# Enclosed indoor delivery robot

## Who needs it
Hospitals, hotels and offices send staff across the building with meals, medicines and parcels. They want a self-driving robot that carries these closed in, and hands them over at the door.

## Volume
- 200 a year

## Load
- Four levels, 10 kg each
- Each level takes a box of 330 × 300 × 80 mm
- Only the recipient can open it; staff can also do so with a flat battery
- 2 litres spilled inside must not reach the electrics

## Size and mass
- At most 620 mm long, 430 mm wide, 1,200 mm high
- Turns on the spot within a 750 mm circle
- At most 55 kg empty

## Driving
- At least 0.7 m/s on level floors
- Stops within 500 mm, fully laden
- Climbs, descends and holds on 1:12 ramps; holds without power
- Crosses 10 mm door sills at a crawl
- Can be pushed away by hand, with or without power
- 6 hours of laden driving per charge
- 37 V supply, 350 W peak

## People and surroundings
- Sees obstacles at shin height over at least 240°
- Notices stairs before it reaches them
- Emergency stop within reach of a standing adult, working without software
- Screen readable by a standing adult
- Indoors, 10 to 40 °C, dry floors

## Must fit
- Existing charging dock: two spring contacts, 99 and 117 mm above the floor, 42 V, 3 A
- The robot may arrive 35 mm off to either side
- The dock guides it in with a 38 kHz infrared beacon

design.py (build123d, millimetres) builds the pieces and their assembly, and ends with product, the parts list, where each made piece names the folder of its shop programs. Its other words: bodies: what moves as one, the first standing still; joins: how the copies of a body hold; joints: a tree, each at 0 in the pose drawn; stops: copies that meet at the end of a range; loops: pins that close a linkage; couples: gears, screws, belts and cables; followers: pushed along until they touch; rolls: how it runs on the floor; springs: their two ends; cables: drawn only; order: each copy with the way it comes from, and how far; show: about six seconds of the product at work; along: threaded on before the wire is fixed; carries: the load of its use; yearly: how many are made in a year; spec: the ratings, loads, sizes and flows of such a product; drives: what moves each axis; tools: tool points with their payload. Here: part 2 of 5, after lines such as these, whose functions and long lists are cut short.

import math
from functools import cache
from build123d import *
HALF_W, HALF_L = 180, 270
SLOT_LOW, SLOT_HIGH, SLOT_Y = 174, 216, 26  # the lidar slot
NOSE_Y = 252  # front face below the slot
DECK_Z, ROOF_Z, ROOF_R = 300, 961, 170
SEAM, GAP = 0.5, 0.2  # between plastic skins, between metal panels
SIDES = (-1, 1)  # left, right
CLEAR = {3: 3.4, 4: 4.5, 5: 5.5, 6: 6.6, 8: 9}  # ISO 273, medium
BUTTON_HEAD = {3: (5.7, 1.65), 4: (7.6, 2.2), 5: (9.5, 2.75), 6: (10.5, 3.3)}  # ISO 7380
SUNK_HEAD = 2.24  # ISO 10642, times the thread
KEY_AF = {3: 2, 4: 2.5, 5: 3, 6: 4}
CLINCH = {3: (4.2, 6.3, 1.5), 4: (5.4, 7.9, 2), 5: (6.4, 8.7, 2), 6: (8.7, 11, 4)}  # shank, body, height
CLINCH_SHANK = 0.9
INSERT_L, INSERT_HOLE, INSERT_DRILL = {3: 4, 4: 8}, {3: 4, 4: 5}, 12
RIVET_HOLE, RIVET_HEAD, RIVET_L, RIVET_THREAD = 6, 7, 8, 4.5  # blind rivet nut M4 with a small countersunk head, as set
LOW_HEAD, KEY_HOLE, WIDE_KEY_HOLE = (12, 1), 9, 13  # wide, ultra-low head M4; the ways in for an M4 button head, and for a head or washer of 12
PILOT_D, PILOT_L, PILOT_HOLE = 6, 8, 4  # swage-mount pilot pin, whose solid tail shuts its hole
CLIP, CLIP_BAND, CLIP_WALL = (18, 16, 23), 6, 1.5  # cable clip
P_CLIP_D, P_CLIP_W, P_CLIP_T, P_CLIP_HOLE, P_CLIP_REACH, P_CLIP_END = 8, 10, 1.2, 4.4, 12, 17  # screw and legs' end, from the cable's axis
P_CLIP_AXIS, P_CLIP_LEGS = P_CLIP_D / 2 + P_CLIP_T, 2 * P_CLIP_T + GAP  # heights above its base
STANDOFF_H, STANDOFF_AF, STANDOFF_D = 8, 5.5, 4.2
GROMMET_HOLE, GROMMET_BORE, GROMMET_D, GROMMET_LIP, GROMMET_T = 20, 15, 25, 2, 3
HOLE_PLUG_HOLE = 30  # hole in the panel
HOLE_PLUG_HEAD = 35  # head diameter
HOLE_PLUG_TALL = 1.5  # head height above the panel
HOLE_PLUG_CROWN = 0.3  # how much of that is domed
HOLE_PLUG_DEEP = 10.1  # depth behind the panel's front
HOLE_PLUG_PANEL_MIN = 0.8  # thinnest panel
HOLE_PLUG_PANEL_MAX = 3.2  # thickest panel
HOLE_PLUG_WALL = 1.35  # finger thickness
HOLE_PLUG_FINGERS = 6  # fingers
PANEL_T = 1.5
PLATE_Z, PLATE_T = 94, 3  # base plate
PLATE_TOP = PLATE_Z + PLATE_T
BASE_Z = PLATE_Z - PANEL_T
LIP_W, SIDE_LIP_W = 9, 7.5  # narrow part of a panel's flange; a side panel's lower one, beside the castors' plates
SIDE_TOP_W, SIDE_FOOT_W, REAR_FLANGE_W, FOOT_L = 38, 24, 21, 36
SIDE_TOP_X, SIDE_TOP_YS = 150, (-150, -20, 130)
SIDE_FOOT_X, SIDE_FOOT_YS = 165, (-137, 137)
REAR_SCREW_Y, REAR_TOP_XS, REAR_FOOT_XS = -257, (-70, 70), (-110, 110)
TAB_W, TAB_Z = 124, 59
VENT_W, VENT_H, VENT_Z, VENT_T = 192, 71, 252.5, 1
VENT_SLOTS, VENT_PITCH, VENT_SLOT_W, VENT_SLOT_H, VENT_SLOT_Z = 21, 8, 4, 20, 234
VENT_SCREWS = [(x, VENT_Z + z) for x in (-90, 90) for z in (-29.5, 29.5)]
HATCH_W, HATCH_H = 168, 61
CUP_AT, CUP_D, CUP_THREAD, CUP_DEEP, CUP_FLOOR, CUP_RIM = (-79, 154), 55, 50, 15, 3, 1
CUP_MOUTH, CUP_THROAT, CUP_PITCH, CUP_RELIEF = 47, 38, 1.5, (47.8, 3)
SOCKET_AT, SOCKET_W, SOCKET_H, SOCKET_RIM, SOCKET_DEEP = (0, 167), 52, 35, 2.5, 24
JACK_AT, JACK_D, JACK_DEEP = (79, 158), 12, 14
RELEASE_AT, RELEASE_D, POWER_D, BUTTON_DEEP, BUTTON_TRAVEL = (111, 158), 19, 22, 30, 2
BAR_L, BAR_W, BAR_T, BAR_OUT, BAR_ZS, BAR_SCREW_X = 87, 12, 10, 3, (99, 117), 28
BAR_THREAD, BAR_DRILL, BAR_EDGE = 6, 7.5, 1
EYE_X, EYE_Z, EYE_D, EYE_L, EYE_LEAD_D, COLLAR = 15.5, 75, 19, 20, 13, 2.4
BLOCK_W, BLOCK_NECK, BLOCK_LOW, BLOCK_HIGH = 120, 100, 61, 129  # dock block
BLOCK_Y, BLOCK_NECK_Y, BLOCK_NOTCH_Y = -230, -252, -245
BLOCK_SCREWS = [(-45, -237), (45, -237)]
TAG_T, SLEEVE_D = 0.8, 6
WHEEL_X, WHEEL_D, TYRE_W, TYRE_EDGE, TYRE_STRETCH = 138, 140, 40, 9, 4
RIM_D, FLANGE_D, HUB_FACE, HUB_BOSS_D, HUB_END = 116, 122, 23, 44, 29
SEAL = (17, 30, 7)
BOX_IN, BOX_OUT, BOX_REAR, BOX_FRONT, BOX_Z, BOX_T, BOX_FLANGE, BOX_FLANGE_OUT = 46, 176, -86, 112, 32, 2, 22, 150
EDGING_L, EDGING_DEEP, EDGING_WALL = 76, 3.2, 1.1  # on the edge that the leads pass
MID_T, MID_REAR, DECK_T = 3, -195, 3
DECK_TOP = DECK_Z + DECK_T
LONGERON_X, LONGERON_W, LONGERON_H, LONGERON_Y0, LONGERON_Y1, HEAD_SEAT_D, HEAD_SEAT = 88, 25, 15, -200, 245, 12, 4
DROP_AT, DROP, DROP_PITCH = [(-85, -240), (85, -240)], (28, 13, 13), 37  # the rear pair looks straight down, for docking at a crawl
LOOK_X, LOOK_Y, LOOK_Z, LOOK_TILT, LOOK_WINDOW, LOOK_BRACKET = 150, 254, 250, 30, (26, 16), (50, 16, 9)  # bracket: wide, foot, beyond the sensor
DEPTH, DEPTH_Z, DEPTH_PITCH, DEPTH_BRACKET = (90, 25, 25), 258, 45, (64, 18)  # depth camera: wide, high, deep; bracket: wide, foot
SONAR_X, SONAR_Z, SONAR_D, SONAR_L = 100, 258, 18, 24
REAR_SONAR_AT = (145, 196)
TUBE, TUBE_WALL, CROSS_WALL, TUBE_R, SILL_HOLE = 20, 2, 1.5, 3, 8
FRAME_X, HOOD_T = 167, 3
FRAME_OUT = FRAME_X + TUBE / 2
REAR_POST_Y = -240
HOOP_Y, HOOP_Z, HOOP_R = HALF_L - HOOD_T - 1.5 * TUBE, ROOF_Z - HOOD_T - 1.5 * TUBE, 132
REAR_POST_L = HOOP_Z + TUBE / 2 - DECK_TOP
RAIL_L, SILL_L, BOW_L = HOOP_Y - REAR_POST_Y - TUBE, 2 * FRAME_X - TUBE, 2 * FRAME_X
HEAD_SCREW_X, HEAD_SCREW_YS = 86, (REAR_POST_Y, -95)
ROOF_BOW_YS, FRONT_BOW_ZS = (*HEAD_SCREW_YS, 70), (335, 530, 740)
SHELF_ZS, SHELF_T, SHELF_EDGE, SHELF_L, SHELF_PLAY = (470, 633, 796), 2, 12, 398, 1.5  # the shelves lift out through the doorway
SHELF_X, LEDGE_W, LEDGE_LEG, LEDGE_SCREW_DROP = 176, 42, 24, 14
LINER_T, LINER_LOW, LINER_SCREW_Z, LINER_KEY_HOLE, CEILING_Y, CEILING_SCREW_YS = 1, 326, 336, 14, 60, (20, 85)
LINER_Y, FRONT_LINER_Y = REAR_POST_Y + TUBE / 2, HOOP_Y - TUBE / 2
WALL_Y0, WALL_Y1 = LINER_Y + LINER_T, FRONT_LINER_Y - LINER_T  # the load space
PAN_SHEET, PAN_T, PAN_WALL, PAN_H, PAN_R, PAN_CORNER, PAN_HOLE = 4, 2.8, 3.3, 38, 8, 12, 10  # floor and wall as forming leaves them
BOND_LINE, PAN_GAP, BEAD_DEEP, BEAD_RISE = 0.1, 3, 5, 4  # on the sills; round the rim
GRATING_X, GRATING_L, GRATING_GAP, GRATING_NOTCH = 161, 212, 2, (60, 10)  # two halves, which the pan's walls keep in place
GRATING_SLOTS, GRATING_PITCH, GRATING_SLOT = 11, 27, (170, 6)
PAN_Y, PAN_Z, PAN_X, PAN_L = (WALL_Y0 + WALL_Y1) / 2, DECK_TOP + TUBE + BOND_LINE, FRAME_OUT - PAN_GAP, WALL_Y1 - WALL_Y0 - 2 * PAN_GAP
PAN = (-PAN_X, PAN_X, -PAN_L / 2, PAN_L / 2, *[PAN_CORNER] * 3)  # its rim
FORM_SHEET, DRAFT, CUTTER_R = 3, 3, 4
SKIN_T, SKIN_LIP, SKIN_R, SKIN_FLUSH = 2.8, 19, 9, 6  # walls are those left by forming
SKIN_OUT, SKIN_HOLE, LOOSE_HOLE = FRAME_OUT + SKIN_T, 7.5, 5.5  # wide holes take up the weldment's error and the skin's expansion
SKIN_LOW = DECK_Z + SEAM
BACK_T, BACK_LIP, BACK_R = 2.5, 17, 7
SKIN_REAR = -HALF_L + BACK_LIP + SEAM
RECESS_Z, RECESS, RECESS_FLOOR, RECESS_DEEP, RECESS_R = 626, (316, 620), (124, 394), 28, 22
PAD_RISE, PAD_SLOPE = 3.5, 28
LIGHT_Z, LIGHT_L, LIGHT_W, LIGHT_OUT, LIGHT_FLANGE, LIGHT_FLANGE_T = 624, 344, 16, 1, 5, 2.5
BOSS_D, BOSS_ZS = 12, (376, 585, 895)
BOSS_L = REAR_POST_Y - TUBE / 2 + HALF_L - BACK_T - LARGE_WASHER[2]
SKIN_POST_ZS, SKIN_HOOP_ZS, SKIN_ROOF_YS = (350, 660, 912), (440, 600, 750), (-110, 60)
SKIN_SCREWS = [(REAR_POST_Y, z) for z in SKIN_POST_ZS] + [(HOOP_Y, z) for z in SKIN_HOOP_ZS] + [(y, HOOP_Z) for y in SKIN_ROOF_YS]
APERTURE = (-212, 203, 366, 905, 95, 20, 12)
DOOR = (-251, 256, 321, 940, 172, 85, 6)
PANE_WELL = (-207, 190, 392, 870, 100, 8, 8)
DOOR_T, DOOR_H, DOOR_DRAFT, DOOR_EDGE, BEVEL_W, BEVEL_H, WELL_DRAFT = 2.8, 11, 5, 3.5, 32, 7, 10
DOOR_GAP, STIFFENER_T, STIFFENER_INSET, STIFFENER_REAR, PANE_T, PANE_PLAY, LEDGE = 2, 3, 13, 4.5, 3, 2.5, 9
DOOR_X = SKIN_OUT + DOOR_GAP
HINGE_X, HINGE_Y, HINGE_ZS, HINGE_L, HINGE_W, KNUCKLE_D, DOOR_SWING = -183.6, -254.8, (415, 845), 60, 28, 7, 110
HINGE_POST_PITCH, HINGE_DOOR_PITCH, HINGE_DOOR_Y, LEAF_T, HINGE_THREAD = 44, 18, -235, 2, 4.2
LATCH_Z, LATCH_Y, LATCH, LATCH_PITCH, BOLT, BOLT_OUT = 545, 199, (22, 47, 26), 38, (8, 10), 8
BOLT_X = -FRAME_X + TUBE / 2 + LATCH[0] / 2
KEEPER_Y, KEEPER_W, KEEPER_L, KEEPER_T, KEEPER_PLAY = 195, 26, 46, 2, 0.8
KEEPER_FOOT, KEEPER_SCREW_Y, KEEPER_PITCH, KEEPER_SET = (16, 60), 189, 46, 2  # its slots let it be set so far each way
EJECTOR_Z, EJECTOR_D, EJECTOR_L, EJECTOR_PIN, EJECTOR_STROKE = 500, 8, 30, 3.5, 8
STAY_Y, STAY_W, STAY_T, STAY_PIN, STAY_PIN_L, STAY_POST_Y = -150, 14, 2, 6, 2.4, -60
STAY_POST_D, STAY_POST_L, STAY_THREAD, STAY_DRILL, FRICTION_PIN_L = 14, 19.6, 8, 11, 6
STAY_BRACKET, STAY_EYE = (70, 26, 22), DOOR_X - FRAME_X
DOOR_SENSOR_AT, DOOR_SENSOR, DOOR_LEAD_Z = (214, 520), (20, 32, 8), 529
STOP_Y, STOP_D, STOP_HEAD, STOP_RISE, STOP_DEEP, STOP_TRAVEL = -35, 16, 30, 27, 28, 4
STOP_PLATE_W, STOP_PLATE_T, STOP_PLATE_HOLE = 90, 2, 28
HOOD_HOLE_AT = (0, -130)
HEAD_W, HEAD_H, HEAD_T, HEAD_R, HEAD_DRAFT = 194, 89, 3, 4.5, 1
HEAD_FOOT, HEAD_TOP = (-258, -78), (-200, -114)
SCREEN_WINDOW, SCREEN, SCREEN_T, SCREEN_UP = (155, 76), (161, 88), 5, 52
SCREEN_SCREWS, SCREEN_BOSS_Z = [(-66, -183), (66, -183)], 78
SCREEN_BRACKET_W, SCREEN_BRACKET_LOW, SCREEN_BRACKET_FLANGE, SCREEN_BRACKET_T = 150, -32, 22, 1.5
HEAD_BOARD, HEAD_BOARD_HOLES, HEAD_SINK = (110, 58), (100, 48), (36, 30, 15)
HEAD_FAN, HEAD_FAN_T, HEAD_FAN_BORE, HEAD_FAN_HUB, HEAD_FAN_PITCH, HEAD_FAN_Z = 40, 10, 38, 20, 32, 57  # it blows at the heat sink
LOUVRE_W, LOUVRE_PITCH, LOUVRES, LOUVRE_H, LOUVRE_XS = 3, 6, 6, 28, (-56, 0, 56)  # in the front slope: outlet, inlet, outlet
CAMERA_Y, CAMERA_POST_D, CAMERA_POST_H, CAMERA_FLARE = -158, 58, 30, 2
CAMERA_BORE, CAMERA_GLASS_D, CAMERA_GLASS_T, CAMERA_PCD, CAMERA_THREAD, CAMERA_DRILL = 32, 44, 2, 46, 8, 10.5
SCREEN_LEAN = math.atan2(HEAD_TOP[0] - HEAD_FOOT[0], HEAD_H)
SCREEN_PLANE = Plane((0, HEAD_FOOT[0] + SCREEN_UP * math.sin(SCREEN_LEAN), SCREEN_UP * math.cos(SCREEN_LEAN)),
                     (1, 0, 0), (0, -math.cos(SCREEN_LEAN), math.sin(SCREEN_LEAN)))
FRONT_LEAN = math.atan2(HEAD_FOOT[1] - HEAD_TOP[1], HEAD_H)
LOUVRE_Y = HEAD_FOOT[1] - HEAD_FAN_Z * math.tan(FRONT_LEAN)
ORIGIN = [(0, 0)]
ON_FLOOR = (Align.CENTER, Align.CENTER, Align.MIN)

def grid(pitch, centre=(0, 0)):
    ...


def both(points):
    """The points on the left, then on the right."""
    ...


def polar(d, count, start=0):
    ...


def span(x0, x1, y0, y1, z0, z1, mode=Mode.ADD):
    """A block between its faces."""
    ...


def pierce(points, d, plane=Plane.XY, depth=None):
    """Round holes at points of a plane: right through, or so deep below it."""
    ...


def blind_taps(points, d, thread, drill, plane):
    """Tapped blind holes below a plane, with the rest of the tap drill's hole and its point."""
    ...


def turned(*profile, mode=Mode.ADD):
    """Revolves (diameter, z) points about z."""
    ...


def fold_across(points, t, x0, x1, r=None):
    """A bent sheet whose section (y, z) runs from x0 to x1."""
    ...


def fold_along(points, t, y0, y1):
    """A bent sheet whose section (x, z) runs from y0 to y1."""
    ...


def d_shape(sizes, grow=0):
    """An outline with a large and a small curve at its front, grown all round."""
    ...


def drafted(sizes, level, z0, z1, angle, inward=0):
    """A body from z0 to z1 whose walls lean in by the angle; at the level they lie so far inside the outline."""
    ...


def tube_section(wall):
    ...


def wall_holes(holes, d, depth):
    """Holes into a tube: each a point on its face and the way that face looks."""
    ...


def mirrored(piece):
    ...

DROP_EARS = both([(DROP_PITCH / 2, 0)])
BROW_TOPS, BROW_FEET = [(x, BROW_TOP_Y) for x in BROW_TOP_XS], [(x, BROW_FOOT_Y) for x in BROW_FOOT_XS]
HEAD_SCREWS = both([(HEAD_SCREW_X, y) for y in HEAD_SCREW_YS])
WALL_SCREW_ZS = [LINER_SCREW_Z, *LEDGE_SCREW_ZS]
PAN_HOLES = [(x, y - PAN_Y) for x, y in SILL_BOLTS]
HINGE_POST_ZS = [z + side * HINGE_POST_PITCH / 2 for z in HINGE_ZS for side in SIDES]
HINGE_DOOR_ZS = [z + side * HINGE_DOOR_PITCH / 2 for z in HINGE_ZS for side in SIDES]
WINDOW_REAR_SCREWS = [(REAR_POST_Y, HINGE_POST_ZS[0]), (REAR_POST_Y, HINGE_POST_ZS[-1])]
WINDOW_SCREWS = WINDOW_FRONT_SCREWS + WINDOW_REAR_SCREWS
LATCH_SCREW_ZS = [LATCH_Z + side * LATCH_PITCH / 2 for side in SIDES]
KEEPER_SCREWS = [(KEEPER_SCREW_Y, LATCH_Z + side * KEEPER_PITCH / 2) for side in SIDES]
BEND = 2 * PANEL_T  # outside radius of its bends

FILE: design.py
@cache
def make_right_panel():
    """Pins in the upper deck hold its top, two screws from below its foot; x = 0 on its outer face."""
    rear, end = -HALF_L + PANEL_T + GAP, HALF_L - BEND - 2
    with BuildPart() as panel:
        with BuildSketch(Plane.YZ):
            Polygon((rear, BASE_Z + BEND), (NOSE_Y, BASE_Z + BEND), (NOSE_Y, SLOT_LOW), (SLOT_Y, SLOT_LOW), (SLOT_Y, SLOT_HIGH),
                    (HALF_L, SLOT_HIGH), (HALF_L, DECK_Z - BEND), (rear, DECK_Z - BEND), align=None)
        extrude(amount=-PANEL_T)
        fold_along([(0, DECK_Z - 2 * BEND), (0, DECK_Z), (-LIP_W, DECK_Z)], PANEL_T, -end, end)
        for y0, y1 in ((-end, BOX_REAR - BEND), (BOX_FRONT + BEND, NOSE_Y - MID_T - SEAM)):
            fold_along([(-SIDE_LIP_W, BASE_Z), (0, BASE_Z), (0, BASE_Z + 2 * BEND)], PANEL_T, y0, y1)
        span(-PANEL_T, 0, BOX_REAR - PANEL_T, BOX_FRONT + PANEL_T, BASE_Z, BASE_Z + BEND)  # no lip here: it is lowered off its pins past the wheel box
        for z, wide, ys in ((DECK_Z - PANEL_T, SIDE_TOP_W, SIDE_TOP_YS), (BASE_Z, SIDE_FOOT_W, SIDE_FOOT_YS)):
            with BuildSketch(Plane.XY.offset(z)):  # ears for pins and screws
                with Locations(*[(-(wide + BEND) / 2, y) for y in ys]):
                    RectangleRounded(wide - BEND, FOOT_L, 4)
            extrude(amount=PANEL_T)
        pierce([(SIDE_TOP_X - HALF_W, y) for y in SIDE_TOP_YS], CLEAR[PILOT_D], Plane.XY.offset(DECK_Z), PANEL_T)
        pierce([(SIDE_FOOT_X - HALF_W, y) for y in SIDE_FOOT_YS], CLEAR[4], Plane.XY.offset(PLATE_Z), PANEL_T)
    return panel.part


def make_left_panel():
    return mirrored(make_right_panel())


def make_rear_panel():
    """y = 0 on its outer face."""
    end = HALF_W - LIP_W - SEAM
    with BuildPart() as panel:
        with BuildSketch(Plane.XZ):
            with Locations((0, (BASE_Z + DECK_Z) / 2)):
                Rectangle(2 * HALF_W, DECK_Z - BASE_Z - 2 * BEND)
            with Locations((0, (TAB_Z + PLATE_TOP + BEND) / 2)):
                RectangleRounded(TAB_W, PLATE_TOP + BEND - TAB_Z, 2)
        extrude(amount=-PANEL_T)
        fold_across([(LIP_W, DECK_Z), (0, DECK_Z), (0, DECK_Z - 2 * BEND)], PANEL_T, -end, end)
        for x0, x1 in ((-end, -TAB_W / 2 - BEND), (TAB_W / 2 + BEND, end)):
            fold_across([(0, BASE_Z + 2 * BEND), (0, BASE_Z), (LIP_W, BASE_Z)], PANEL_T, x0, x1)
        for z, xs, d in ((DECK_Z - PANEL_T, REAR_TOP_XS, CLINCH[4][0]), (BASE_Z, REAR_FOOT_XS, CLEAR[4])):
            with BuildSketch(Plane.XY.offset(z)):  # ears for the screws
                with Locations(*[(x, (REAR_FLANGE_W + BEND) / 2) for x in xs]):
                    RectangleRounded(FOOT_L, REAR_FLANGE_W - BEND, 4)
                with Locations(*[(x, REAR_SCREW_Y + HALF_L) for x in xs]):
                    Circle(d / 2, mode=Mode.SUBTRACT)
            extrude(amount=PANEL_T)
        with BuildSketch(Plane.XZ):
            with Locations((0, VENT_Z)):
                RectangleRounded(HATCH_W, HATCH_H, 3)
            with Locations(SOCKET_AT):
                Rectangle(SOCKET_W - 2 * SOCKET_RIM + GAP, SOCKET_H - 2 * SOCKET_RIM + GAP)
            with Locations(*[(0, z) for z in BAR_ZS]):
                SlotOverall(BAR_L + COLLAR + SEAM, BAR_W + COLLAR + SEAM)
        extrude(amount=-PANEL_T, mode=Mode.SUBTRACT)
        for points, d in (([CUP_AT], CUP_THREAD + 0.4), ([JACK_AT], JACK_D + GAP), ([RELEASE_AT], RELEASE_D + GAP),
                          (both([(EYE_X, EYE_Z)]), EYE_D + 1), (both([REAR_SONAR_AT]), SONAR_D + GAP), (VENT_SCREWS, CLINCH[3][0])):
            pierce(points, d, Plane.XZ)
    return panel.part


def make_brow():
    """The slot's back wall and ceiling and the upper nose in one sheet; y = 0 on the back wall."""
    half, front = HALF_W - PANEL_T - GAP, HALF_L - SLOT_Y
    with BuildPart() as brow:
        fold_across([(0, SLOT_LOW + BEND), (0, SLOT_HIGH), (front, SLOT_HIGH), (front, DECK_Z - BEND)], PANEL_T, -half, half)
        fold_across([(front, DECK_Z - 2 * BEND), (front, DECK_Z), (front - LIP_W, DECK_Z)], PANEL_T, -HALF_W + LIP_W + SEAM, HALF_W - LIP_W - SEAM)
        fold_across([(-LIP_W, SLOT_LOW), (0, SLOT_LOW), (0, SLOT_LOW + 2 * BEND)], PANEL_T, -half, half)
        for z, root, points, d in ((DECK_Z - PANEL_T, front, BROW_TOPS, CLINCH[4][0]), (SLOT_LOW, 0, BROW_FEET, CLEAR[4])):
            wide = root + SLOT_Y - points[0][1] + 8
            with BuildSketch(Plane.XY.offset(z)):  # ears for the screws
                with Locations(*[(x, root - (wide + BEND) / 2) for x, _ in points]):
                    RectangleRounded(FOOT_L, wide - BEND, 4)
                with Locations(*[(x, y - SLOT_Y) for x, y in points]):
                    Circle(d / 2, mode=Mode.SUBTRACT)
            extrude(amount=PANEL_T)
        pierce(both([(SONAR_X, SONAR_Z)]), SONAR_D + GAP, Plane.XZ)
        with BuildSketch(Plane.XZ.offset(-front)):  # windows for the depth camera and the front drop sensors
            with Locations((0, DEPTH_Z)):
                SlotOverall(DEPTH[0] + 2 * SEAM, DEPTH[1] + 2 * SEAM)
            with Locations(*both([(LOOK_X, LOOK_Z - (HALF_L - PANEL_T / 2 - LOOK_Y) * math.tan(math.radians(LOOK_TILT)))])):
                RectangleRounded(*LOOK_WINDOW, 4)
        extrude(amount=PANEL_T, mode=Mode.SUBTRACT)
    return brow.part


BROW_FLOOR = SLOT_HIGH + PANEL_T


@cache
def make_sensor_bracket():
    """Welded in the brow; the origin lies under the sensor, which looks along -z."""
    (wide, foot, beyond), t, tilt = LOOK_BRACKET, PANEL_T, 90 - LOOK_TILT
    corner = (BROW_FLOOR + t - LOOK_Z) / math.sin(math.radians(tilt))
    with BuildPart() as bracket:
        with BuildSketch(Plane.YZ):
            with BuildLine():
                top = Line((beyond, 0), (corner + t * math.tan(math.radians(tilt / 2)), 0))
                inner = JernArc(top @ 1, top % 1, t, -tilt)
                instep = Line(inner @ 1, inner @ 1 + (inner % 1) * foot)
                toe = Line(instep @ 1, instep @ 1 + (instep % 1).rotate(Axis.Z, 90) * t)
                sole = Line(toe @ 1, toe @ 1 - (instep % 1) * foot)
                outer = JernArc(sole @ 1, sole % 1, 2 * t, tilt)
                Polyline(outer @ 1, (beyond, -t), top @ 0)
            make_face()
        extrude(amount=wide / 2, both=True)
        with BuildSketch():
            SlotOverall(DROP[0] - 4, DROP[1] - 4)
        extrude(amount=-t, mode=Mode.SUBTRACT)
        pierce(DROP_EARS, CLINCH[3][0], Plane.XY, t)
    return bracket.part


def make_depth_bracket():
    """An angle, welded in the brow; y = 0 on the camera's back."""
    wide, foot = DEPTH_BRACKET
    with BuildPart() as bracket:
        fold_across([(-foot, BROW_FLOOR), (0, BROW_FLOOR), (0, DEPTH_Z + DEPTH[1] / 2)], PANEL_T, -wide / 2, wide / 2)
        pierce(both([(DEPTH_PITCH / 2, DEPTH_Z)]), CLEAR[3], Plane.XZ)
    return bracket.part


def make_vent_plate():
    with BuildPart() as vent:
        with BuildSketch():
            RectangleRounded(VENT_W, VENT_H, 1.5)
            with Locations((0, VENT_SLOT_Z - VENT_Z)):
                with GridLocations(VENT_PITCH, 0, VENT_SLOTS, 1):
                    SlotOverall(VENT_SLOT_H, VENT_SLOT_W, rotation=90, mode=Mode.SUBTRACT)
        extrude(amount=VENT_T)
        pierce([(x, z - VENT_Z) for x, z in VENT_SCREWS], CLEAR[3])
    return vent.part


def make_button_cup():
    """z = 0 on the panel's face; the thread is M50 x 1.5, for a gland's lock nut."""
    back, (relief_d, relief) = -CUP_DEEP - CUP_FLOOR, CUP_RELIEF
    with BuildPart() as cup:
        turned((CUP_MOUTH, CUP_RIM), (CUP_D - 1, CUP_RIM), (CUP_D, CUP_RIM - 0.5), (CUP_D, 0), (relief_d, 0), (relief_d, -relief),
               (CUP_THREAD, -relief), (CUP_THREAD, back + 1.2), (CUP_THREAD - 2.4, back), (POWER_D + GAP, back), (POWER_D + GAP, -CUP_DEEP),
               (CUP_THROAT, -CUP_DEEP))
    return cup.part


def make_dock_block():
    """Insulates the charging bars and holds the dock's infrared eyes; y = 0 on the rear panel's outer face."""
    neck, back = BLOCK_NECK_Y + HALF_L, BLOCK_Y + HALF_L
    with BuildPart() as block:
        span(-BLOCK_W / 2, BLOCK_W / 2, PANEL_T, back, BLOCK_LOW, PLATE_Z)
        span(-BLOCK_NECK / 2, BLOCK_NECK / 2, PANEL_T, neck, PLATE_Z, BLOCK_HIGH)
        with BuildSketch(Plane.XZ):  # collars through the panel
            with Locations(*[(0, z) for z in BAR_ZS]):
                SlotOverall(BAR_L + COLLAR, BAR_W + COLLAR)
        extrude(amount=-PANEL_T)
        with BuildSketch(Plane.XZ):
            with Locations(*[(0, z) for z in BAR_ZS]):
                SlotOverall(BAR_L + GAP, BAR_W + GAP)
        extrude(amount=BAR_OUT - BAR_T, mode=Mode.SUBTRACT)
        pierce(both([(BAR_SCREW_X, z) for z in BAR_ZS]), CLEAR[3], Plane.XZ)
        pierce([(BAR_SCREW_X, z) for z in BAR_ZS], SLEEVE_D + GAP, Plane.XZ)  # the tags are clamped on brass sleeves
        pierce(both([(EYE_X, EYE_Z)]), EYE_D + GAP, Plane.XZ, EYE_L)
        pierce(both([(EYE_X, EYE_Z)]), EYE_LEAD_D, Plane.XZ)
        pierce([(x, y + HALF_L) for x, y in BLOCK_SCREWS], INSERT_HOLE[4], Plane.XY.offset(PLATE_Z), INSERT_DRILL)
    return block.part


@cache
def make_charging_bar():
    """z = 0 on its back."""
    with BuildPart() as bar:
        with BuildSketch():
            SlotOverall(BAR_L, BAR_W)
        extrude(amount=BAR_T)
        chamfer(bar.edges().group_by(Axis.Z)[-1], BAR_EDGE)
        blind_taps(both([(BAR_SCREW_X, 0)]), 3, BAR_THREAD, BAR_DRILL, -Plane.XY)
    return bar.part


# ================================================================ cabinet frame: 20 mm square tube, MAG welded
def on_side(points, way, y=0):
    """Places at (y, z) points on a side face of a tube at x = 0, each with the way that face looks."""
    return [((way * TUBE / 2, py - y, z), (way, 0, 0)) for py, z in points]


def hoop_nuts(side):
    latch = on_side([(HOOP_Y, z) for z in LATCH_SCREW_ZS], 1) if side < 0 else []
    return (on_side([p for p in SKIN_SCREWS if p[0] != REAR_POST_Y], side) + latch
            + [((0, HOOP_Y - TUBE / 2, z), (0, -1, 0)) for z in WALL_SCREW_ZS]
            + [((0, y, HOOP_Z - TUBE / 2), (0, 0, -1)) for y in CEILING_SCREW_YS])


def post_nuts(side):
    return on_side([(0, z) for z in SKIN_POST_ZS], side) + [((0, TUBE / 2, z), (0, 1, 0)) for z in WALL_SCREW_ZS]


def post_holes(side):
    """Screws go in through these and bear on the far wall: the places, the hole in that wall and the way in."""
    outer = [(REAR_POST_Y, z) for z in HINGE_POST_ZS] if side < 0 else WINDOW_REAR_SCREWS
    return [([((0, TUBE / 2, z), (0, 1, 0)) for z in BOSS_ZS], SKIN_HOLE, WIDE_KEY_HOLE), (on_side(outer, -side, REAR_POST_Y), CLEAR[4], KEY_HOLE)]


def rivet_holes(holes):
    with Locations(*[Plane(point, z_dir=out) for point, out in holes]):
        CounterSinkHole(RIVET_HOLE / 2, RIVET_HEAD / 2, 2 * TUBE_WALL, 90)


def hoop(side):
    """Front post and top rail in one bent tube."""
    with BuildPart() as tube:
        with BuildLine(Plane.YZ):
            FilletPolyline((HOOP_Y, DECK_TOP), (HOOP_Y, HOOP_Z), (LINER_Y, HOOP_Z), radius=HOOP_R)
        with BuildSketch(Plane((0, HOOP_Y, DECK_TOP))):
            add(tube_section(TUBE_WALL))
        sweep()
        rivet_holes(hoop_nuts(side))
    return tube.part


def make_left_hoop():
    with BuildPart() as tube:
        add(hoop(-1))
        pierce([(HOOP_Y, EJECTOR_Z)], EJECTOR_D, Plane.YZ)
    return tube.part


def make_right_hoop():
    return hoop(1)


def rear_post(side):
    with BuildPart() as post:
        extrude(Pos(0, 0, DECK_TOP) * tube_section(TUBE_WALL), REAR_POST_L)
        rivet_holes(post_nuts(side))
        for places, d, way_in in post_holes(side):
            wall_holes(places, d, TUBE)
            wall_holes(places, way_in, 2 * TUBE_WALL)
    return post.part


def make_left_post():
    return rear_post(-1)


def make_right_post():
    return rear_post(1)


def make_stay_post():
    """Welded under the left hoop; z = 0 on its tapped end."""
    with BuildPart() as post:
        Cylinder(STAY_POST_D / 2, STAY_POST_L, align=ON_FLOOR)
        blind_taps(ORIGIN, 4, STAY_THREAD, STAY_DRILL, -Plane.XY)
    return post.part


def make_stop_plate():
    """Welded between two bows, it backs the hood against a blow on the stop button, which stands at its origin."""
    with BuildPart() as plate:
        span(-STOP_PLATE_W / 2, STOP_PLATE_W / 2, ROOF_BOW_YS[1] + TUBE / 2 - STOP_Y, ROOF_BOW_YS[2] - TUBE / 2 - STOP_Y, 0, STOP_PLATE_T)
        Hole(STOP_PLATE_HOLE / 2)
    return plate.part


def cross_tube(length, hole_x, d, way_in, face):
    """Two screws go in through its top (1) or bottom (-1) face and bear on the far wall."""
    with BuildPart() as tube:
        extrude(Plane.YZ * tube_section(CROSS_WALL), length / 2, both=True)
        pierce(both([(hole_x, 0)]), d)
        wall_holes([((side * hole_x, 0, face * TUBE / 2), (0, 0, face)) for side in SIDES], way_in, 2 * CROSS_WALL)
    return tube.part


@cache
def make_rail():
    with BuildPart() as rail:
        extrude(Plane.YZ * tube_section(CROSS_WALL), RAIL_L / 2, both=True)
        pierce([(0, 0)], CLEAR[4], Plane.XY.offset(TUBE / 2), 2 * CROSS_WALL)  # vent for welding
    return rail.part


@cache
def make_sill():
    with BuildPart() as sill:
        add(cross_tube(SILL_L, LONGERON_X, SILL_HOLE, WIDE_KEY_HOLE, 1))
        pierce(ORIGIN, CLEAR[4], Plane.XY.offset(TUBE / 2), 2 * CROSS_WALL)  # vent for welding
    return sill.part


@cache
def make_bow():
    return cross_tube(BOW_L, HEAD_SCREW_X, CLEAR[4], KEY_HOLE, -1)


@cache
def make_shelf():
    """It lies on two ledges, whose noses stand between its edges; z = 0 on its top."""
    with BuildPart() as shelf:
        fold_along([(SHELF_X, -SHELF_EDGE), (SHELF_X, 0), (-SHELF_X, 0), (-SHELF_X, -SHELF_EDGE)], SHELF_T, -SHELF_L / 2, SHELF_L / 2)
    return shelf.part


@cache
def make_grating():
    """Half of the lowest level: it stands in the pan and ends level with its rim; z = 0 under its feet."""
    high, end, (wide, tall) = PAN_H - PAN_T, GRATING_L / 2, GRATING_NOTCH
    with BuildPart() as grating:
        fold_across([(end, 0), (end, high), (-end, high), (-end, 0)], SHELF_T, -GRATING_X, GRATING_X)
        for side in SIDES:  # a spill runs through here, over the pan's plugs
            span(side * (LONGERON_X - wide / 2), side * (LONGERON_X + wide / 2), -GRATING_L, GRATING_L, -1, tall, Mode.SUBTRACT)
        with BuildSketch():
            with GridLocations(GRATING_PITCH, 0, GRATING_SLOTS, 1):
                SlotOverall(*GRATING_SLOT, rotation=90)
        extrude(amount=2 * high, mode=Mode.SUBTRACT)
    return grating.part


@cache
def make_ledge():
    """An angle along a wall, which lies at y = 0; z = 0 on the shelf's top."""
    step, nose = (WALL_Y1 - WALL_Y0 - SHELF_L) / 2 - SHELF_PLAY, SHELF_X - 2 * SHELF_T - SEAM
    with BuildPart() as ledge:
        fold_across([(LEDGE_W, -SHELF_T), (0, -SHELF_T), (0, -LEDGE_LEG)], SHELF_T, -SHELF_X, SHELF_X)
        for side in SIDES:
            span(side * nose, side * SHELF_X, step, LEDGE_W, -LEDGE_LEG, 0, Mode.SUBTRACT)
        pierce(both([(FRAME_X, -LEDGE_SCREW_DROP)]), LOOSE_HOLE, Plane.XZ)
    return ledge.part


def make_front_liner():
    """Front wall of the load space, rolled to follow the hoops up to the rear liner's ceiling."""
    ceiling = HOOP_Z - TUBE / 2
    with BuildPart() as liner:
        fold_across([(FRONT_LINER_Y, LINER_LOW), (FRONT_LINER_Y, ceiling), (CEILING_Y + SEAM, ceiling)], LINER_T, -SHELF_X, SHELF_X, HOOP_R - TUBE / 2 - LINER_T)
        pierce(both([(FRAME_X, z) for z in WALL_SCREW_ZS]), SKIN_HOLE, Plane.XZ)
        pierce(both([(FRAME_X, CEILING_SCREW_YS[1])]), SKIN_HOLE)
        span(-SHELF_X, BOLT_X + LATCH[0] / 2 + 1, WALL_Y1, FRONT_LINER_Y, DOOR_LEAD_Z - 3, LATCH_Z + LATCH[2] / 2 + 1, Mode.SUBTRACT)  # round the latch
    return liner.part


def make_liner():
    """Rear wall and ceiling of the load space, which hide the loom."""
    ceiling = HOOP_Z - TUBE / 2
    with BuildPart() as liner:
        fold_across([(CEILING_Y, ceiling), (LINER_Y, ceiling), (LINER_Y, LINER_LOW)], LINER_T, -SHELF_X, SHELF_X, 2 * LINER_T)
        pierce(both([(FRAME_X, z) for z in WALL_SCREW_ZS]), SKIN_HOLE, Plane.XZ)
        pierce(both([(FRAME_X, z) for z in BOSS_ZS]), LINER_KEY_HOLE, Plane.XZ)
        pierce(both([(HEAD_SCREW_X, HEAD_SCREW_YS[1])]), KEY_HOLE)
        pierce([(0, STOP_Y)], HOLE_PLUG_HOLE)  # to the stop button's nut
        with BuildSketch(Plane.XY.offset(ceiling)):  # round the stay's post and its weld
            with Locations((-SHELF_X, STAY_POST_Y)):
                RectangleRounded(2 * (SHELF_X - FRAME_X + STAY_POST_D), 2 * STAY_POST_D, 4)
        extrude(amount=-LINER_T, mode=Mode.SUBTRACT)
        pierce(both([(FRAME_X, CEILING_SCREW_YS[0])]), SKIN_HOLE)
    return liner.part


# ================================================================ cabinet skins; formed pieces are pulled along their z
def make_hood():
    half = SKIN_OUT - SKIN_LIP - SEAM
    with BuildPart() as hood:
        fold_across([(HALF_L, SKIN_LOW), (HALF_L, ROOF_Z), (SKIN_REAR, ROOF_Z)], HOOD_T, -half, half, ROOF_R - HOOD_T)
        pierce(HEAD_SCREWS, CLEAR[4])
        pierce([HOOD_HOLE_AT], GROMMET_HOLE + 10)
        pierce([(0, STOP_Y)], STOP_D + GAP)
    return hood.part


def pan_form(floor, wall, below):
    """The pan's outer surface, or the one so far inside its floor and wall, as a body that reaches past the rim."""
    with BuildPart() as form:
        add(drafted(PAN, 0, -below, PAN_H - floor, DRAFT, wall))
        fillet(form.edges().group_by(Axis.Z)[-1], PAN_R - floor)
    return form.part


def make_floor_pan():
    """It is formed bottom up; z = 0 on its rim."""
    with BuildPart() as pan:
        add(pan_form(0, 0, 0))
        add(pan_form(PAN_T, PAN_WALL, 1), mode=Mode.SUBTRACT)
        pierce(PAN_HOLES, PAN_HOLE)  # for a key to the frame's screws
    return pan.part


RUN_OUT = 22  # a form runs on by so much past a trimmed edge


def side_form(inward, below):
    """The side skin's outer surface, or the one so far inside it, as a body that reaches below the rim."""
    with BuildPart() as form:
        add(drafted((SKIN_REAR - RUN_OUT, HALF_L, SKIN_LOW - RUN_OUT, ROOF_Z, ROOF_R, 15, 15), SKIN_FLUSH, -below, SKIN_LIP - inward, DRAFT, inward))
        fillet(form.edges().group_by(Axis.Z)[-1], SKIN_R - inward)
    return form.part


@cache
def side_skin():
    """What both side skins share; x and y are the product's y and z."""
    with BuildPart() as skin:
        add(side_form(0, 1))
        add(side_form(SKIN_T, 2), mode=Mode.SUBTRACT)
        span(SKIN_REAR, HALF_L + 1, SKIN_LOW, ROOF_Z + 1, 0, SKIN_LIP + 1, Mode.INTERSECT)
        extrude(d_shape(APERTURE), SKIN_LIP + 1, mode=Mode.SUBTRACT)
        pierce(SKIN_SCREWS, SKIN_HOLE)
    return skin.part


def make_right_skin():
    with BuildPart() as skin:
        add(side_skin())
        pierce(WINDOW_SCREWS, LOOSE_HOLE)
    return skin.part


def hinge_notches():
    """The hinges bear on the post."""
    with BuildSketch() as notches:
        with Locations(*[(SKIN_REAR, z) for z in HINGE_ZS]):
            RectangleRounded(2 * (HINGE_Y + HINGE_W + 2 - SKIN_REAR), HINGE_L + 4, 5)
    return notches.sketch


def make_left_skin():
    with BuildPart() as skin:
        add(side_skin())
        extrude(hinge_notches(), SKIN_LIP + 1, mode=Mode.SUBTRACT)
        pierce([(HOOP_Y, EJECTOR_Z)], KEY_HOLE)
        mirror(about=Plane.YZ, mode=Mode.REPLACE)
    return skin.part


def back_form(inward, below):
    """The back skin's outer surface with its bevelled recess, or the one so far inside it."""
    face = BACK_LIP - inward
    floor, (wide, high) = face - RECESS_DEEP, RECESS_FLOOR
    field = (-wide / 2, wide / 2, RECESS_Z - high / 2, RECESS_Z + high / 2, *[RECESS_R] * 3)
    with BuildPart() as form:
        add(drafted((-HALF_W, HALF_W, SKIN_LOW - RUN_OUT, ROOF_Z, *[SKIN_R] * 3), 0, -below, face, DRAFT, inward))
        fillet(form.edges().group_by(Axis.Z)[-1], BACK_R - inward)
        for z, size in ((face, RECESS), (floor, RECESS_FLOOR)):
            with BuildSketch(Plane.XY.offset(z)):
                with Locations((0, RECESS_Z)):
                    RectangleRounded(*size, RECESS_R)
        loft(mode=Mode.SUBTRACT)
        add(drafted(field, floor, floor, floor + PAD_RISE, 90 - PAD_SLOPE))  # raised field round the light
    return form.part


def light_slot():
    with BuildSketch() as slot:
        with Locations((0, LIGHT_Z)):
            SlotOverall(LIGHT_L + SEAM, LIGHT_W + SEAM, rotation=90)
    return slot.sketch

def make_back_skin():
    """x and y are the product's x and z; z = 0 on the rim of its lip."""
    deep = RECESS_DEEP - BACK_LIP + BACK_T
    with BuildPart() as skin:
        add(back_form(0, deep + 1))
        add(back_form(BACK_T, deep + 2), mode=Mode.SUBTRACT)
        span(-2 * HALF_W, 2 * HALF_W, 0, SKIN_LOW, -RECESS_DEEP, RECESS_DEEP, Mode.SUBTRACT)
        with BuildSketch():  # the lip is trimmed shorter than the recess is deep
            with Locations((0, RECESS_Z)):
                Rectangle(4 * HALF_W, ROOF_Z)
                Rectangle(*RECESS, mode=Mode.SUBTRACT)
        extrude(amount=-RECESS_DEEP, mode=Mode.SUBTRACT)
        extrude(light_slot(), RECESS_DEEP, both=True, mode=Mode.SUBTRACT)
    return skin.part


@cache
def make_skin_boss():
    with BuildPart() as boss:
        Cylinder(BOSS_D / 2, BOSS_L, align=ON_FLOOR)
        turned((0, BOSS_L), (INSERT_HOLE[4], BOSS_L), (INSERT_HOLE[4], BOSS_L - INSERT_DRILL), (0, BOSS_L - INSERT_DRILL - 1.5), mode=Mode.SUBTRACT)
    return boss.part


def make_diffuser():
    """z = 0 on its flange's back."""
    with BuildPart() as diffuser:
        with BuildSketch():
            SlotOverall(LIGHT_L + 2 * LIGHT_FLANGE, LIGHT_W + 2 * LIGHT_FLANGE)
        extrude(amount=LIGHT_FLANGE_T)
        with BuildSketch():
            SlotOverall(LIGHT_L, LIGHT_W)
        extrude(amount=LIGHT_FLANGE_T + BACK_T + LIGHT_OUT)
    return diffuser.part


# ================================================================ door and far window; x and y are the product's y and z
LEDGE_Z = STIFFENER_T + DOOR_T


def frame_form(inward, below):
    """The white frame's outer surface with its bevel and the pane's well, or the one so far inside it."""
    top, slope = DOOR_H - inward, BEVEL_H / BEVEL_W
    crease = -BEVEL_W - inward * math.tan(math.atan(slope) / 2)
    open_rear = (DOOR[0] - HALF_W, *DOOR[1:6], 2 * BEVEL_W)  # the bevel runs out at the rear edge
    with BuildPart() as form:
        add(drafted(DOOR, 0, -below, top, DOOR_DRAFT, inward))
        for out in (0, 3 * BEVEL_W):
            with BuildSketch(Plane.XY.offset(top - out * slope)):
                add(d_shape(open_rear, crease + out))
        loft(mode=Mode.INTERSECT)
        walls = [f for f in form.faces() if abs(f.normal_at().Z) < 0.5]
        fillet([e for f in walls for e in f.edges() if e.bounding_box().min.Z > 0], DOOR_EDGE - inward)
        add(drafted(PANE_WELL, DOOR_H, LEDGE_Z - inward, DOOR_H + 1, -WELL_DRAFT, -inward), mode=Mode.SUBTRACT)
        face = form.faces().filter_by(Plane.XY).sort_by(Axis.Z)[-1]
        fillet(face.inner_wires()[0].edges(), DOOR_EDGE - inward)
    return form.part


@cache
def make_window_frame():
    with BuildPart() as frame:
        add(frame_form(0, 1))
        add(frame_form(DOOR_T, 2), mode=Mode.SUBTRACT)
        split(bisect_by=Plane.XY)
        extrude(d_shape(PANE_WELL, -LEDGE), DOOR_H, mode=Mode.SUBTRACT)
    return frame.part


def make_door_frame():
    return mirrored(make_window_frame())


def stiffener_ring():
    with BuildSketch() as ring:
        add(d_shape((DOOR[0] + STIFFENER_REAR - STIFFENER_INSET, *DOOR[1:6], STIFFENER_INSET + 4), -STIFFENER_INSET))
        add(d_shape(PANE_WELL, -LEDGE), mode=Mode.SUBTRACT)
    return ring.sketch


def make_window_stiffener():
    with BuildPart() as plate:
        extrude(stiffener_ring(), STIFFENER_T)
        pierce(WINDOW_SCREWS, CLINCH[4][0])
    return plate.part


def make_door_stiffener():
    """z = 0 on its outer face and runs inward."""
    with BuildPart() as plate:
        extrude(stiffener_ring(), STIFFENER_T)
        pierce([(HINGE_DOOR_Y, z) for z in HINGE_DOOR_ZS], 3)
        pierce(KEEPER_SCREWS, 4)
    return plate.part


def make_keeper():
    """An angle, screwed to the stiffener through slots in its foot's ears; x = 0 on the face that the bolt enters."""
    eye, (thick, high), (wide, long), ear = BOLT_X + DOOR_X, BOLT, KEEPER_FOOT, KEEPER_SCREW_Y - KEEPER_Y
    heel = ear - wide / 2
    with BuildPart() as keeper:
        fold_along([(heel, 0), (0, 0), (0, KEEPER_L)], KEEPER_T, -KEEPER_W / 2, KEEPER_W / 2)
        with BuildSketch():
            with Locations((ear, 0)):
                RectangleRounded(wide, long, 3)
            with Locations((-3 * KEEPER_T, 0)):  # relief for the bend
                Rectangle(wide, KEEPER_W + 2 * KEEPER_T, align=(Align.MIN, Align.CENTER), mode=Mode.SUBTRACT)
            with Locations(*[(ear, side * KEEPER_PITCH / 2) for side in SIDES]):
                SlotCenterToCenter(2 * KEEPER_SET, CLEAR[4], mode=Mode.SUBTRACT)
        extrude(amount=KEEPER_T)
        span(-KEEPER_T, 0, -high / 2 - 3, high / 2 + 3, eye - thick / 2 - 2, eye + thick / 2 + KEEPER_PLAY, Mode.SUBTRACT)
    return keeper.part


def make_stay_bracket():
    """An angle, welded to the stiffener; z = 0 on the leg that lies on it."""
    long, leg, out = STAY_BRACKET
    with BuildPart() as bracket:
        fold_across([(-leg, 0), (0, 0), (0, out)], STAY_T, -long / 2, long / 2)
        pierce([(0, STAY_EYE)], CLINCH[4][0], Plane.XZ)
    return bracket.part


def make_door_stay():
    """Pivots on the door at its origin; the far end of its slot stops the door."""
    pivot, post = Vector(-FRAME_X - HINGE_X, STAY_Y - HINGE_Y), Vector(-FRAME_X - HINGE_X, STAY_POST_Y - HINGE_Y)
    near, far = STAY_POST_Y - STAY_Y - 4, round((pivot.rotate(Axis.Z, DOOR_SWING) - post).length, 1)
    with BuildPart() as stay:
        with BuildSketch():
            with Locations((0, far / 2 + 1)):
                SlotCenterToCenter(far + 2, STAY_W, rotation=90)
            with Locations((0, (near + far) / 2)):
                SlotCenterToCenter(far - near, STAY_PIN + GAP, rotation=90, mode=Mode.SUBTRACT)
            Circle((STAY_PIN + GAP) / 2, mode=Mode.SUBTRACT)
        extrude(amount=STAY_T)
    return stay.part


@cache
def make_pane():
    with BuildPart() as pane:
        extrude(d_shape(PANE_WELL, -PANE_PLAY), PANE_T)
    return pane.part


# ================================================================ head
def head_body(inward):
    (y0, y1), (y2, y3) = HEAD_FOOT, HEAD_TOP
    below, half, lean = 2 * HEAD_R, HEAD_W / 2 - inward, math.tan(math.radians(HEAD_DRAFT))  # it runs on below the roof
    with BuildPart() as body:
        with BuildSketch(Plane.YZ):
            Polygon((y0 - (y2 - y0) * below / HEAD_H, -below), (y1 + (y1 - y3) * below / HEAD_H, -below), (y3, HEAD_H), (y2, HEAD_H), align=None)
            if inward:
                offset(amount=-inward, kind=Kind.INTERSECTION)
        extrude(amount=HEAD_W, both=True)
        with BuildSketch(Plane.XZ):
            Polygon((-half - below * lean, -below), (half + below * lean, -below), (half - 2 * HEAD_H * lean, 2 * HEAD_H),
                    (2 * HEAD_H * lean - half, 2 * HEAD_H), align=None)
        extrude(amount=2 * HALF_L, mode=Mode.INTERSECT)
        fillet([e for e in body.edges() if e.center().Z > 0], HEAD_R - inward)
        split(bisect_by=Plane.XY)
    return body.part


def screen_window():
    with BuildSketch(SCREEN_PLANE) as window:
        RectangleRounded(SCREEN_WINDOW[0] + SEAM, SCREEN_WINDOW[1] + SEAM, 1.5)
    return window.sketch


def rim_relief():
    """The head stands on the hood and leaves a seam over the back skin's lip."""
    with BuildPart() as relief:
        with BuildSketch(Plane.YZ):
            Polygon((-HALF_L, 0), (SKIN_REAR + 2 * SEAM, 0), (SKIN_REAR, SEAM), (-HALF_L, SEAM), align=None)
        extrude(amount=HEAD_W / 2 + HEAD_T, both=True)
    return relief.part


def make_head_housing():
    with BuildPart() as bosses:  # for heat-set inserts; they hang from the sloping walls and the top
        for d, points, z in ((4, HEAD_SCREWS, 0), (3, SCREEN_SCREWS, SCREEN_BOSS_Z)):
            r, seat = INSERT_HOLE[d] / 2, INSERT_L[d] + 1
            with BuildSketch(Plane.XY.offset(z)):
                with Locations(*points):
                    Circle(r + 2.2)
                if points is HEAD_SCREWS:  # ribs to the side walls
                    with Locations(*[(math.copysign(HEAD_W / 2 - HEAD_T, x), y) for x, y in points]):
                        Rectangle(2 * (HEAD_W / 2 - HEAD_T - HEAD_SCREW_X), HEAD_T / 2)
            extrude(amount=HEAD_H - z, taper=-HEAD_DRAFT / 2)
            with Locations(*[(x, y, z) for x, y in points]):
                Cylinder(r, seat, align=ON_FLOOR, mode=Mode.SUBTRACT)
                Cone(r - 0.1, r - 0.1 - (HEAD_H - z) * math.tan(math.radians(HEAD_DRAFT)), HEAD_H - z, align=ON_FLOOR, mode=Mode.SUBTRACT)
        add(head_body(HEAD_T), mode=Mode.INTERSECT)
    with BuildPart() as head:
        add(head_body(0))
        add(head_body(HEAD_T), mode=Mode.SUBTRACT)
        add(bosses.part)
        extrude(screen_window(), -HEAD_T, mode=Mode.SUBTRACT)
        add(rim_relief(), mode=Mode.SUBTRACT)
        top = Plane((0, CAMERA_Y, HEAD_H))
        pierce(ORIGIN, CAMERA_BORE, top, HEAD_T)
        pierce(polar(CAMERA_PCD, 2), CLEAR[3], top, HEAD_T)
        with BuildSketch(Plane.XY.offset(HEAD_FAN_Z - LOUVRE_H)):  # vent slots, drawn along the mould's pull
            with Locations(*[(x, LOUVRE_Y - HEAD_T / math.cos(FRONT_LEAN)) for x in LOUVRE_XS]):
                with GridLocations(LOUVRE_PITCH, 0, LOUVRES, 1):
                    Rectangle(LOUVRE_W - SEAM, LOUVRE_H * math.tan(FRONT_LEAN))
        extrude(amount=2 * LOUVRE_H, taper=-HEAD_DRAFT / 2, mode=Mode.SUBTRACT)
    return head.part


BRACKET = SCREEN_PLANE.location * Pos(0, 0, -HEAD_T - SCREEN_T) * Rot(0, 180, 0)  # on the screen's back, looking into the head


def make_screen_bracket():
    """Backs the screen and carries the head computer; its flange hangs level under the bosses."""
    t, lean = SCREEN_BRACKET_T, math.degrees(SCREEN_LEAN)
    corner = (SCREEN_BOSS_Z - BRACKET.position.Z) / math.cos(SCREEN_LEAN)
    with BuildPart() as bracket:
        with BuildSketch(Plane.YZ):
            with BuildLine():
                plate = Line((SCREEN_BRACKET_LOW, 0), (corner - 2 * t * math.tan(math.radians(90 - lean) / 2), 0))
                bend = JernArc(plate @ 1, plate % 1, 2 * t, 90 - lean)
                flange = Line(bend @ 1, bend @ 1 + (bend % 1) * SCREEN_BRACKET_FLANGE)
                under = Line(flange @ 1, flange @ 1 + (flange % 1).rotate(Axis.Z, 90) * t)
                back = Line(under @ 1, under @ 1 - (flange % 1) * SCREEN_BRACKET_FLANGE)
                inner = JernArc(back @ 1, back % 1, t, lean - 90)
                Polyline(inner @ 1, (SCREEN_BRACKET_LOW, t), plate @ 0)
            make_face()
        extrude(amount=SCREEN_BRACKET_W / 2, both=True)
        with BuildSketch():
            RectangleRounded(60, 30, 4)  # for the screen's flat cable
        extrude(amount=t, mode=Mode.SUBTRACT)
        pierce(grid(HEAD_BOARD_HOLES), STANDOFF_D, Plane.XY.offset(t), t)
        pierce(SCREEN_SCREWS, CLEAR[3], Plane(BRACKET.inverse() * Pos(0, 0, SCREEN_BOSS_Z)), t)
    return bracket.part


def make_camera_post():
    top, seat = CAMERA_POST_H, CAMERA_POST_H - CAMERA_GLASS_T
    with BuildPart() as post:
        turned((CAMERA_BORE, 0), (CAMERA_POST_D + 2 * CAMERA_FLARE, 0), (CAMERA_POST_D + 2 * CAMERA_FLARE, 1), (CAMERA_POST_D, 1 + 3 * CAMERA_FLARE),
               (CAMERA_POST_D, top - 1), (CAMERA_POST_D - 2, top), (CAMERA_GLASS_D + SEAM, top), (CAMERA_GLASS_D + SEAM, seat), (CAMERA_BORE, seat))
        blind_taps(polar(CAMERA_PCD, 2), 3, CAMERA_THREAD, CAMERA_DRILL, -Plane.XY)
    return post.part


def make_camera_window():
    with BuildPart() as window:
        Cylinder(CAMERA_GLASS_D / 2, CAMERA_GLASS_T, align=ON_FLOOR)
    return window.part


# ================================================================ bought: fasteners
def key_socket(af, top, deep):
    with BuildSketch(Plane.XY.offset(top)) as hexagon:
        RegularPolygon(af / 2, 6, major_radius=False)
    extrude(hexagon.sketch, -deep, mode=Mode.SUBTRACT)


def shank(d, length):
    return [(0, -length), (0.8 * d, -length), (d, 0.1 * d - length)]


@cache
def make_button_screw(d, length):
    head, high = BUTTON_HEAD[d]
    with BuildPart() as screw:
        turned(*shank(d, length), (d, 0), (head, 0), (head, 0.15 * high), (0.88 * head, 0.5 * high), (0.5 * head, high), (0, high))
        key_socket(KEY_AF[d], high, 0.6 * high)
    return screw.part


@cache
def make_sunk_screw(d, length):
    with BuildPart() as screw:
        turned(*shank(d, length), (d, (1 - SUNK_HEAD) * d / 2), (SUNK_HEAD * d, 0), (0, 0))
        key_socket(KEY_AF[d], 0, 0.35 * d)
    return screw.part


@cache
def make_stud(d, length, af=0):
    """A threaded stud or, with a key's socket, a set screw."""
    with BuildPart() as stud:
        turned(*shank(d, length), (d, -0.1 * d), (0.8 * d, 0), (0, 0))
        if af:
            key_socket(af, 0, d)
    return stud.part


@cache
def make_clinch_nut(d):
    neck, body, high = CLINCH[d]
    with BuildPart() as nut:
        turned((d, -CLINCH_SHANK), (neck, -CLINCH_SHANK), (neck, 0), (body, 0), (body, high), (d, high))
    return nut.part


@cache
def make_low_screw(d, length):
    head, high = LOW_HEAD
    with BuildPart() as screw:
        turned(*shank(d, length), (d, 0), (head, 0), (head, high), (0, high))
        key_socket(KEY_AF[3], high, 2)
    return screw.part


@cache
def make_rivet_nut():
    """Drawn without the collar that setting folds up behind the wall"""
    neck = RIVET_THREAD - RIVET_L
    with BuildPart() as nut:
        turned((4.7, 0), (RIVET_HEAD, 0), (RIVET_HOLE, (RIVET_HOLE - RIVET_HEAD) / 2), (RIVET_HOLE, -RIVET_L), (4, -RIVET_L), (4, neck), (4.7, neck))
    return nut.part


@cache
def make_pilot_pin():
    """z = 0 on the top of the deck, where its tail is swaged over."""
    with BuildPart() as pin:
        turned((0, 0.8), (PILOT_HOLE + 1, 0.8), (PILOT_D, 0), (PILOT_HOLE, 0), (PILOT_HOLE, -DECK_T), (PILOT_D, -DECK_T), (PILOT_D, 1.5 - PILOT_L),
               (PILOT_D - 1.6, -PILOT_L), (0, -PILOT_L))
    return pin.part


@cache
def make_cable_clip():
    wide, long, high = CLIP
    with BuildPart() as clip:
        Box(wide, long, CLIP_WALL, align=ON_FLOOR)
        with BuildSketch(Plane.XZ):
            with Locations((0, high / 2)):
                RectangleRounded(wide, high, 2 * CLIP_WALL)
                RectangleRounded(wide - 2 * CLIP_WALL, high - 2 * CLIP_WALL + 0.4, CLIP_WALL, mode=Mode.SUBTRACT)
        extrude(amount=CLIP_BAND / 2, both=True)
    return clip.part


@cache
def make_p_clip():
    """z = 0 under its lower leg; the cables run along y, and the screw stands at +x."""
    r, bend, upper = P_CLIP_AXIS - P_CLIP_T / 2, 1 + P_CLIP_T / 2, P_CLIP_LEGS - P_CLIP_T / 2  # to the middle of the band
    fall = math.degrees(math.asin((P_CLIP_AXIS - upper - bend) / (r + bend)))
    root = (r + bend) * math.cos(math.radians(fall))
    with BuildPart() as clip:
        with BuildLine(Plane.XZ) as path:
            Line((P_CLIP_END, P_CLIP_T / 2), (0, P_CLIP_T / 2))
            CenterArc((0, P_CLIP_AXIS), r, -90, -270 - fall)
            CenterArc((root, upper + bend), bend, 180 - fall, 90 + fall)
            Line((root, upper), (P_CLIP_END, upper))
        with BuildSketch(Plane((P_CLIP_END, 0, P_CLIP_T / 2), (0, 1, 0), (-1, 0, 0))):
            Rectangle(P_CLIP_W, P_CLIP_T)
        sweep(path=path.line)
        pierce([(P_CLIP_REACH, 0)], P_CLIP_HOLE)
        fillet(clip.edges().filter_by(Axis.Z).group_by(Axis.X)[-1], 0.4 * P_CLIP_W)
    return clip.part


@cache
def make_edging():
    """The origin lies on the middle of the sheet's edge; the sheet lies toward -x."""
    with BuildPart() as strip:
        span(-EDGING_DEEP, EDGING_WALL, -EDGING_L / 2, EDGING_L / 2, -PLATE_T / 2 - EDGING_WALL, PLATE_T / 2 + EDGING_WALL)
        fillet(strip.edges().filter_by(Axis.Y).group_by(Axis.X)[-1], EDGING_WALL)
        span(-EDGING_DEEP, 0, -EDGING_L, EDGING_L, -PLATE_T / 2, PLATE_T / 2, Mode.SUBTRACT)
    return strip.part


@cache
def make_pan_plug():
    """z = 0 on the pan's floor; its waist is squeezed in the hole."""
    with BuildPart() as plug:
        turned((0, 1.5), (PAN_HOLE + 3, 1.5), (PAN_HOLE + 5, 0), (PAN_HOLE + 0.6, 0), (PAN_HOLE + 0.6, -PAN_T), (PAN_HOLE + 1.6, -PAN_T),
               (PAN_HOLE - 1, -PAN_T - 2), (0, -PAN_T - 2))
    return plug.part


def make_pan_seal():
    """A bead between the pan's rim and the walls, tooled to fall toward the pan; it lies bottom up, like the pan."""
    with BuildPart() as bead:
        span(-FRAME_OUT, FRAME_OUT, WALL_Y0 - PAN_Y, WALL_Y1 - PAN_Y, -BEAD_RISE, BEAD_DEEP)
        add(pan_form(0, 0, 0), mode=Mode.SUBTRACT)
        add(drafted(PAN, 0, -BEAD_RISE, 0, 45), mode=Mode.SUBTRACT)
    return bead.part


def make_hole_plug_plug():
    ball = (HOLE_PLUG_HEAD ** 2 / 4 + HOLE_PLUG_CROWN ** 2) / (2 * HOLE_PLUG_CROWN)
    shank, barb = HOLE_PLUG_HOLE / 2 - 0.05, HOLE_PLUG_HOLE / 2 + 0.2 + HOLE_PLUG_HOLE * 0.01
    with BuildPart() as plug:
        with Locations((0, 0, HOLE_PLUG_TALL / 2)):
            Cylinder(HOLE_PLUG_HEAD / 2, HOLE_PLUG_TALL)
        with Locations((0, 0, HOLE_PLUG_TALL - ball)):
            Sphere(ball, mode=Mode.INTERSECT)  # the head's crown
        with Locations((0, 0, -HOLE_PLUG_DEEP / 2)):
            Cylinder(shank - 0.5, HOLE_PLUG_DEEP)
        with Locations((0, 0, -HOLE_PLUG_PANEL_MIN / 4)):
            Cylinder(shank, HOLE_PLUG_PANEL_MIN / 2)
        with Locations((0, 0, -(HOLE_PLUG_PANEL_MIN / 2 + HOLE_PLUG_PANEL_MAX + 0.6) / 2)):
            Cone(barb, shank, HOLE_PLUG_PANEL_MAX + 0.6 - HOLE_PLUG_PANEL_MIN / 2)  # long ramp: wedges behind thin and thick panels
        with Locations((0, 0, -(HOLE_PLUG_PANEL_MAX + 0.6 + HOLE_PLUG_DEEP) / 2)):
            Cone(shank - 0.5, barb, HOLE_PLUG_DEEP - HOLE_PLUG_PANEL_MAX - 0.6)
        with Locations((0, 0, -HOLE_PLUG_DEEP / 2)):
            Cylinder(shank - HOLE_PLUG_WALL, HOLE_PLUG_DEEP, mode=Mode.SUBTRACT)
        with Locations((0, 0, -HOLE_PLUG_DEEP / 2 - 0.4)):
            with PolarLocations(HOLE_PLUG_HOLE / 2, HOLE_PLUG_FINGERS):
                Box(HOLE_PLUG_HOLE * 0.5, 0.8 + HOLE_PLUG_HOLE * 0.06, HOLE_PLUG_DEEP - 0.8, mode=Mode.SUBTRACT)  # slots between the fingers
    return plug.part


@cache
def make_ring(bore, outside, z0, z1):
    """Inserts, washers, spacers and standoffs."""
    with BuildPart() as ring:
        turned((bore, z0), (outside, z0), (outside, z1), (bore, z1))
    return ring.part


def make_insert(d):
    return make_ring(d, INSERT_HOLE[d], -INSERT_L[d], 0)


@cache
def make_hexagon(bore, af, high):
    """Lock nuts and board standoffs."""
    with BuildPart() as nut:
        with BuildSketch():
            RegularPolygon(af / 2, 6, major_radius=False)
            Circle(bore / 2, mode=Mode.SUBTRACT)
        extrude(amount=high)
    return nut.part


@cache
def make_grommet():
    with BuildPart() as grommet:
        turned((GROMMET_BORE + 2, GROMMET_LIP), (GROMMET_D - 2, GROMMET_LIP), (GROMMET_D, 0), (GROMMET_HOLE, 0), (GROMMET_HOLE, -GROMMET_T),
               (GROMMET_HOLE + 1.4, -GROMMET_T), (GROMMET_HOLE - 1, -GROMMET_T - GROMMET_LIP), (GROMMET_BORE + 1, -GROMMET_T - GROMMET_LIP),
               (GROMMET_BORE, -GROMMET_T), (GROMMET_BORE, 0))
    return grommet.part


@cache
def make_ring_tag():
    with BuildPart() as tag:
        Cylinder(3.5, TAG_T, align=ON_FLOOR)
        span(0, 14, -2, 2, 0, TAG_T)
        span(7, 14, -2, 2, 0, 4)  # crimped barrel
        Hole(CLEAR[3] / 2)
    return tag.part


# ================================================================ bought: wheels
@cache
def make_bearing_ring(sizes, outer):
    bore, outside, width, inner = sizes
    with BuildPart() as ring:
        if outer:
            turned((inner + 0.4, 0), (outside - 0.6, 0), (outside, 0.3), (outside, width - 0.3), (outside - 0.6, width), (inner + 0.4, width))
        else:
            turned((bore + 0.6, 0), (inner, 0), (inner, width), (bore + 0.6, width), (bore, width - 0.3), (bore, 0.3))
    return ring.part


@cache
def make_shaft_seal():
    bore, outside, width = SEAL
    with BuildPart() as seal:
        turned((bore + 3, 0), (outside - 1, 0), (outside, 0.7), (outside, width), (outside - 3.5, width), (outside - 3.5, 2), (bore + 4.2, 2),
               (bore + 4.2, width - 0.4), (bore + 3.2, width - 0.4), (bore, 5), (bore + 2.8, 2))
    return seal.part


@cache
def make_tyre():
    with BuildPart() as tyre:
        Cylinder(WHEEL_D / 2, TYRE_W)
        fillet(tyre.edges().filter_by(GeomType.CIRCLE), TYRE_EDGE)
        Hole((RIM_D - TYRE_STRETCH) / 2)  # stretched onto the rim
    return tyre.part
